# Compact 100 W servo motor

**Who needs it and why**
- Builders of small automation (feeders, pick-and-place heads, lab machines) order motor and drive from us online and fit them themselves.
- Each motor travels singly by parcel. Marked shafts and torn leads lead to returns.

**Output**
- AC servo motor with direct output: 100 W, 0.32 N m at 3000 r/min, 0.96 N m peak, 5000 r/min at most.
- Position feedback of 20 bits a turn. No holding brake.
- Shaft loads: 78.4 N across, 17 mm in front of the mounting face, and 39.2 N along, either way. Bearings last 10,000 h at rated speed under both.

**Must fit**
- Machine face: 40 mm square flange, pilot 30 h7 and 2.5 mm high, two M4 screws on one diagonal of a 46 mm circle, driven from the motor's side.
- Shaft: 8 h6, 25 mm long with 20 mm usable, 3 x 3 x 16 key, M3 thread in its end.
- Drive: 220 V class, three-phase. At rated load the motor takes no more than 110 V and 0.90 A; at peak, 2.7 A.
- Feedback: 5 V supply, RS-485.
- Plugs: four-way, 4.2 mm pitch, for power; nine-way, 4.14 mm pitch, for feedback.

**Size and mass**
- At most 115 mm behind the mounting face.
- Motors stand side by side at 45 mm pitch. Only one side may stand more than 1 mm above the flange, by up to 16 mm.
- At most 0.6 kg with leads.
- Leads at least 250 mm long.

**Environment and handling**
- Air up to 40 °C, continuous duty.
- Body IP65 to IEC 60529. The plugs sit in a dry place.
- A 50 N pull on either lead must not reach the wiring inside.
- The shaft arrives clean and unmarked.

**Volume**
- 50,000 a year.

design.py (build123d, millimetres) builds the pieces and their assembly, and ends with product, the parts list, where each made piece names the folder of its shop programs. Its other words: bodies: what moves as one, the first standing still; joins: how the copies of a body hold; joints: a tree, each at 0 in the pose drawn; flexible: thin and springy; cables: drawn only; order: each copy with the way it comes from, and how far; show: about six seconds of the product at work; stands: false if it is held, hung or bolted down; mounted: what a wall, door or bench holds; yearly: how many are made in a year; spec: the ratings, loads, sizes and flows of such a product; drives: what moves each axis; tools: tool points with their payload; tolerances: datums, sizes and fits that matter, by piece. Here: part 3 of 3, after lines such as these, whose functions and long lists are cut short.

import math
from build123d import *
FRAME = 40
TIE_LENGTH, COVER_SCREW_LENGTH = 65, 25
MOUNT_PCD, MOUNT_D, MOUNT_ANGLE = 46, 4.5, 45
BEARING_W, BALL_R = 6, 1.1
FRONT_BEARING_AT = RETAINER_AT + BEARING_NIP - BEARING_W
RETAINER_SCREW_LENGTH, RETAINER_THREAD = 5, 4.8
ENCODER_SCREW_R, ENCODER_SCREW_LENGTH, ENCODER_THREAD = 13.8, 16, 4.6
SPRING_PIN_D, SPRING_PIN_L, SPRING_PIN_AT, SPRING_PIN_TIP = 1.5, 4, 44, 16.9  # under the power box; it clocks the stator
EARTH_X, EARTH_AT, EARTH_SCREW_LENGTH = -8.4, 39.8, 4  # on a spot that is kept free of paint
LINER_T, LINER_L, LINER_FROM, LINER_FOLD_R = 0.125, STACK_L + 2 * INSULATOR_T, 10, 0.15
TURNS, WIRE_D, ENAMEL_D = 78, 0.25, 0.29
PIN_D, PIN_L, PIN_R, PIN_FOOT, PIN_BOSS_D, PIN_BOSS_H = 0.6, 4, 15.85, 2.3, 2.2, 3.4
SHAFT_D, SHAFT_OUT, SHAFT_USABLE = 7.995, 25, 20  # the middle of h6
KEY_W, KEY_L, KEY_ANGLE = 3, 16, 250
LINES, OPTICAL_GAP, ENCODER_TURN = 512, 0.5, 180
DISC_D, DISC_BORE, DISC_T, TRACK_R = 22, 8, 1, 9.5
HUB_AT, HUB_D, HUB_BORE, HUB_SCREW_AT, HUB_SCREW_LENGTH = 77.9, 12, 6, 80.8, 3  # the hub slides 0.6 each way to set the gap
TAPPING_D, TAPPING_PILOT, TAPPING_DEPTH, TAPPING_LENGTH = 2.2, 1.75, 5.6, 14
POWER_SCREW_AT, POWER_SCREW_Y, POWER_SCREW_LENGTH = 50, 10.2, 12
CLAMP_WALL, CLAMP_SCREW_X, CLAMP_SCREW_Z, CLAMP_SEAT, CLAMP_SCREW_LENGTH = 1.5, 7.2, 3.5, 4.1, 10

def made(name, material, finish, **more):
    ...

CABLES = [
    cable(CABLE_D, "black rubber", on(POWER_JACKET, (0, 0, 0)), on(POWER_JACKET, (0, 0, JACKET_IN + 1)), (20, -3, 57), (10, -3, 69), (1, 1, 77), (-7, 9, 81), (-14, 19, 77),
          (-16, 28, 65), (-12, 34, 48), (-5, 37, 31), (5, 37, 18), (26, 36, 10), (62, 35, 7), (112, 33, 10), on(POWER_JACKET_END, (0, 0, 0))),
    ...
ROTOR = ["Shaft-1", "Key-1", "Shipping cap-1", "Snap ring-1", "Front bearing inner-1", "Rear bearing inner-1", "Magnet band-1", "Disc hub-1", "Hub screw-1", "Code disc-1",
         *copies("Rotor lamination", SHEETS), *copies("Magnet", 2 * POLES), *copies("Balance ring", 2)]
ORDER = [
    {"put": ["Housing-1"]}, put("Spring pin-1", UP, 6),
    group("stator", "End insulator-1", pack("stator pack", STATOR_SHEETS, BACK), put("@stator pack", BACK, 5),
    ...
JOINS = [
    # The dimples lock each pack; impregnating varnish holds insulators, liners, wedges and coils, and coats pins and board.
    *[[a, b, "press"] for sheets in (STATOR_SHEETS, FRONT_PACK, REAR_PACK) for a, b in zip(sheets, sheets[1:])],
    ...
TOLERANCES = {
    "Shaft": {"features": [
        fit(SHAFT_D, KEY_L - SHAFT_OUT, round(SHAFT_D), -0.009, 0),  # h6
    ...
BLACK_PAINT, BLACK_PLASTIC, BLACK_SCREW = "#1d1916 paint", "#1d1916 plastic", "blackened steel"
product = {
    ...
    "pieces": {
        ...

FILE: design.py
        **made("Cover gasket", "rubber NBR", "black rubber"),
        **made("Bearing retainer", "spring steel", "steel", flexible=True),
        **made("Shim", "spring steel", "steel"),
        **made("Stator lamination", "electrical steel M270-35A", "steel"),
        **made("End insulator", "PBT-GF30 V0", "white plastic"),
        **made("Pin insulator", "PBT-GF30 V0", "white plastic"),
        **made("Slot wedge", "PET", "#e6e0cc plastic", flexible=True),
        **made("Connection board", "FR4", "green plastic"),
        **made("Shaft", "steel C45", "steel"),
        **made("Rotor lamination", "electrical steel M270-35A", "steel"),
        **made("Balance ring", "brass C360", "brass"),
        **made("Shipping cap", "LDPE", "#0f86b8 plastic", flexible=True),
        **made("Disc hub", "aluminium 6061-T6", "aluminium"),
        **made("Optics carrier", "PBT-GF30", "black plastic"),
        **made("Encoder board", "FR4", "green plastic"),
        **made("Power box", "PBT-GF30 V0", BLACK_PLASTIC),
        **made("Encoder box", "PBT-GF30 V0", BLACK_PLASTIC),
        **made("Power gasket", "rubber NBR", "black rubber"),
        **made("Encoder gasket", "rubber NBR", "black rubber"),
        **made("Grommet", "TPU", "black rubber"),
        **made("Clamp half", "PA6-GF30", BLACK_PLASTIC),
        **made("Label", "PET", "#c4c1b4 plastic"),
        **made("Label overlay", "PET", "clear"),
        "Coil": {"bought": f"enamelled copper wire {WIRE_D}, grade 2, {TURNS} turns, 2.4 ohm", "material": "copper", "finish": "copper", "grams": 3.1},
        "Slot liner": {"bought": f"polyester slot-insulation film {LINER_T} x {LINER_L:g}, class B, from the reel", "material": "PET", "finish": "#e6e0cc plastic", "flexible": True, "grams": 0.13},
        "Terminal pin": {"bought": f"tinned brass terminal pin {PIN_D} x {PIN_L}", "material": "brass C260", "finish": "tin", "grams": 0.01},
        "Phase socket": {"bought": "3-way keyed low-profile side-entry board socket, pitch 3, 250 V 5 A, to 130 C", "material": "PA6-GF30 V0", "finish": "white plastic", "grams": 0.3},
        "Phase plug": {"bought": "3-way keyed low-profile plug with crimp contacts, pitch 3, 250 V 5 A, to 130 C", "material": "PA6-GF30 V0", "finish": "white plastic", "grams": 0.4},
        "Spring pin": {"bought": f"spring pin ISO 8752 {SPRING_PIN_D} x {SPRING_PIN_L}", "material": "spring steel", "finish": "steel", "grams": 0.04},
        "Snap ring": {"bought": "snap ring SW 10 for shafts, flat wire 1 x 0.8", "material": "spring steel", "finish": "steel", "flexible": True, "grams": 0.2},
        "Magnet": {"bought": "sintered NdFeB arc magnet N48SH 4 x 2 x 17.3, nickel-plated", "finish": "nickel", "grams": 1.04},
        "Magnet band": {"bought": "resin-impregnated glass-fibre banding tape 0.1", "finish": "#d9cf9a plastic", "material": "glass fibre", "grams": 0.4},
        "Front bearing outer": {"bought": "BEARING 6900"},
        "Front bearing inner": {"bought": "BEARING 6900"},
        "Rear bearing outer": {"bought": "BEARING 698"},
        "Rear bearing inner": {"bought": "BEARING 698"},
        "Wave spring": {"bought": "wave spring washer for a 19 mm bearing, 48 N", "material": "spring steel", "finish": "steel", "flexible": True, "grams": 0.25},
        "Shaft seal": {"bought": "rotary shaft seal 9 x 16 x 3, two lips, with garter spring", "material": "rubber NBR", "finish": "black rubber", "grams": 0.8},
        "Front O-ring": {"bought": "ORING 34x1"},
        "Rear O-ring": {"bought": "ORING 34.5x1"},
        "Bearing O-ring": {"bought": "ORING 19x1"},
        "Key": {"bought": "parallel key DIN 6885 AB 3 x 3 x 16", "material": "steel C45", "finish": "steel", "grams": 1.1},
        "Code disc": {"bought": f"glass code disc 22 x 8 x 1, {LINES} lines, with index, pole tracks and centring ring", "material": "glass", "finish": "clear", "grams": 0.8},
        "Emitter": {"bought": "collimated infrared LED 3 mm, 850 nm, 20 mA, to 105 C, formed leads", "finish": "clear", "grams": 0.15},
        "Detector": {"bought": f"phased photodiode array for {LINES} lines at radius {TRACK_R}, 3.3 V, to 110 C, QFN 4 x 4", "finish": "black plastic", "grams": 0.05},
        "Encoder processor": {"bought": "microcontroller with two 12-bit converters and flash memory, 3.3 V, to 125 C, QFN 5 x 5", "finish": "black plastic", "grams": 0.07},
        "Line driver": {"bought": "RS-485 transceiver, to 125 C, SO-8", "finish": "black plastic", "grams": 0.08},
        "Regulator": {"bought": "3.3 V linear regulator, 150 mA, to 125 C, SOT-23-5", "finish": "black plastic", "grams": 0.02},
        "Temperature sensor": {"bought": "temperature sensor chip, within 2 K, to 125 C, SOT-23", "finish": "black plastic", "grams": 0.01},
        "Board socket": {"bought": "JST GH 5-way side-entry socket SM05B-GHS-TB", "material": "PA6", "finish": "white plastic", "grams": 0.2},
        "Lead plug": {"bought": "JST GH 5-way plug GHR-05V-S with contacts", "material": "PA6", "finish": "white plastic", "grams": 0.15},
        "Power plug": {"bought": "Mini-Fit Jr 4-way plug housing, 600 V 9 A", "material": "PA6", "finish": BLACK_PLASTIC, "grams": 1.3},
        "Encoder plug": {"bought": "Mini-Universal 9-way plug housing", "material": "PA6", "finish": BLACK_PLASTIC, "grams": 2.6},
        "Contact": {"bought": "crimp socket contact of its plug's series, 9 A", "material": "brass C260", "finish": "tin", "grams": 0.15},
        "Earth lug": {"bought": "ring terminal M2.5, 0.5 mm2", "material": "copper", "finish": "tin", "grams": 0.3},
        "Cover screw": {"bought": f"ISO7045 M2.5x{COVER_SCREW_LENGTH}", "finish": BLACK_SCREW},
        "Spring washer": {"bought": "spring washer DIN 127 M2.5", "material": "spring steel", "finish": BLACK_SCREW, "grams": 0.07},
        "Sealing washer": {"bought": "nylon sealing washer 2.7 x 6 x 0.5", "material": "PA6", "finish": BLACK_PLASTIC, "grams": 0.02},
        "Box washer": {"bought": "ISO7089 M2", "finish": BLACK_SCREW},
        "Crimp ring": {"bought": "brass crimp ring for a 6 mm cable, 3 long", "material": "brass C260", "finish": "brass", "grams": 0.35},
        "Retainer screw": {"bought": f"ISO7045 M2x{RETAINER_SCREW_LENGTH}"},
        "Board screw": {"bought": f"ISO7045 M2x{ENCODER_SCREW_LENGTH}"},
        "Hub screw": {"bought": f"ISO4026 M2.5x{HUB_SCREW_LENGTH}"},
        "Earth screw": {"bought": f"ISO7045 M2.5x{EARTH_SCREW_LENGTH}"},
        "Power box screw": {"bought": f"ISO7045 M2x{POWER_SCREW_LENGTH}", "finish": BLACK_SCREW},
        "Encoder box screw": {"bought": f"TAPPING 2.2x{TAPPING_LENGTH}", "finish": BLACK_SCREW},
        "Clamp screw": {"bought": f"ISO7045 M2x{CLAMP_SCREW_LENGTH}", "finish": BLACK_SCREW},
        "Clamp nut": {"bought": "ISO4032 M2", "finish": BLACK_SCREW},
    },
    "bodies": {"frame": ["Housing-1"], "rotor": ROTOR},
    "joins": JOINS,
    "joints": [{"name": "shaft", "type": "hinge", "on": "frame", "moves": "rotor", "at": [FRONT_BEARING_AT + BEARING_W / 2, 0, FRAME / 2], "axis": [1, 0, 0]}],
    "drives": [{"joint": "shaft", "by": ["Coil-1", "Magnet-1"], "rated": 0.32, "peak": 0.96, "speed": 30000, "brake": False}],
    # The payload is the permitted radial load of 78.4 N.
    "tools": [{"on": "Shaft-1", "at": [KEY_L / 2 - SHAFT_OUT, 0, FRAME / 2], "payload_kg": 8}],
    "cables": CABLES,
    "order": ORDER,
    "tolerances": TOLERANCES,
    "show": [{"move": {"shaft": 90}, "seconds": 0.8}, {"move": {"shaft": -90}, "seconds": 1}, {"move": {"shaft": 1440}, "seconds": 2.6, "steady": True}, {"move": {"shaft": 0}, "seconds": 1.6}],
    "stands": False,
    "mounted": ["Front shield-1"],
    "spec": {
        # The mass includes both leads. IP65 holds for the body, not for the plugs.
        "grams": 500, "volts": 110, "watts": 100, "ip": 65,
        "mates": [["Front shield-1", f"PCD {MOUNT_PCD}"], ["Shaft-1", "M3"]],
        "loads": [{"on": "Shaft-1", "newtons": 78.4, "way": [0, 0, -1], "at": [KEY_L / 2 - SHAFT_OUT, 0, FRAME / 2]},
                  {"on": "Shaft-1", "newtons": 39.2, "way": [1, 0, 0], "at": [-SHAFT_OUT, 0, FRAME / 2]},
                  {"joint": "shaft", "newton_metres": 0.96}],
    },
}
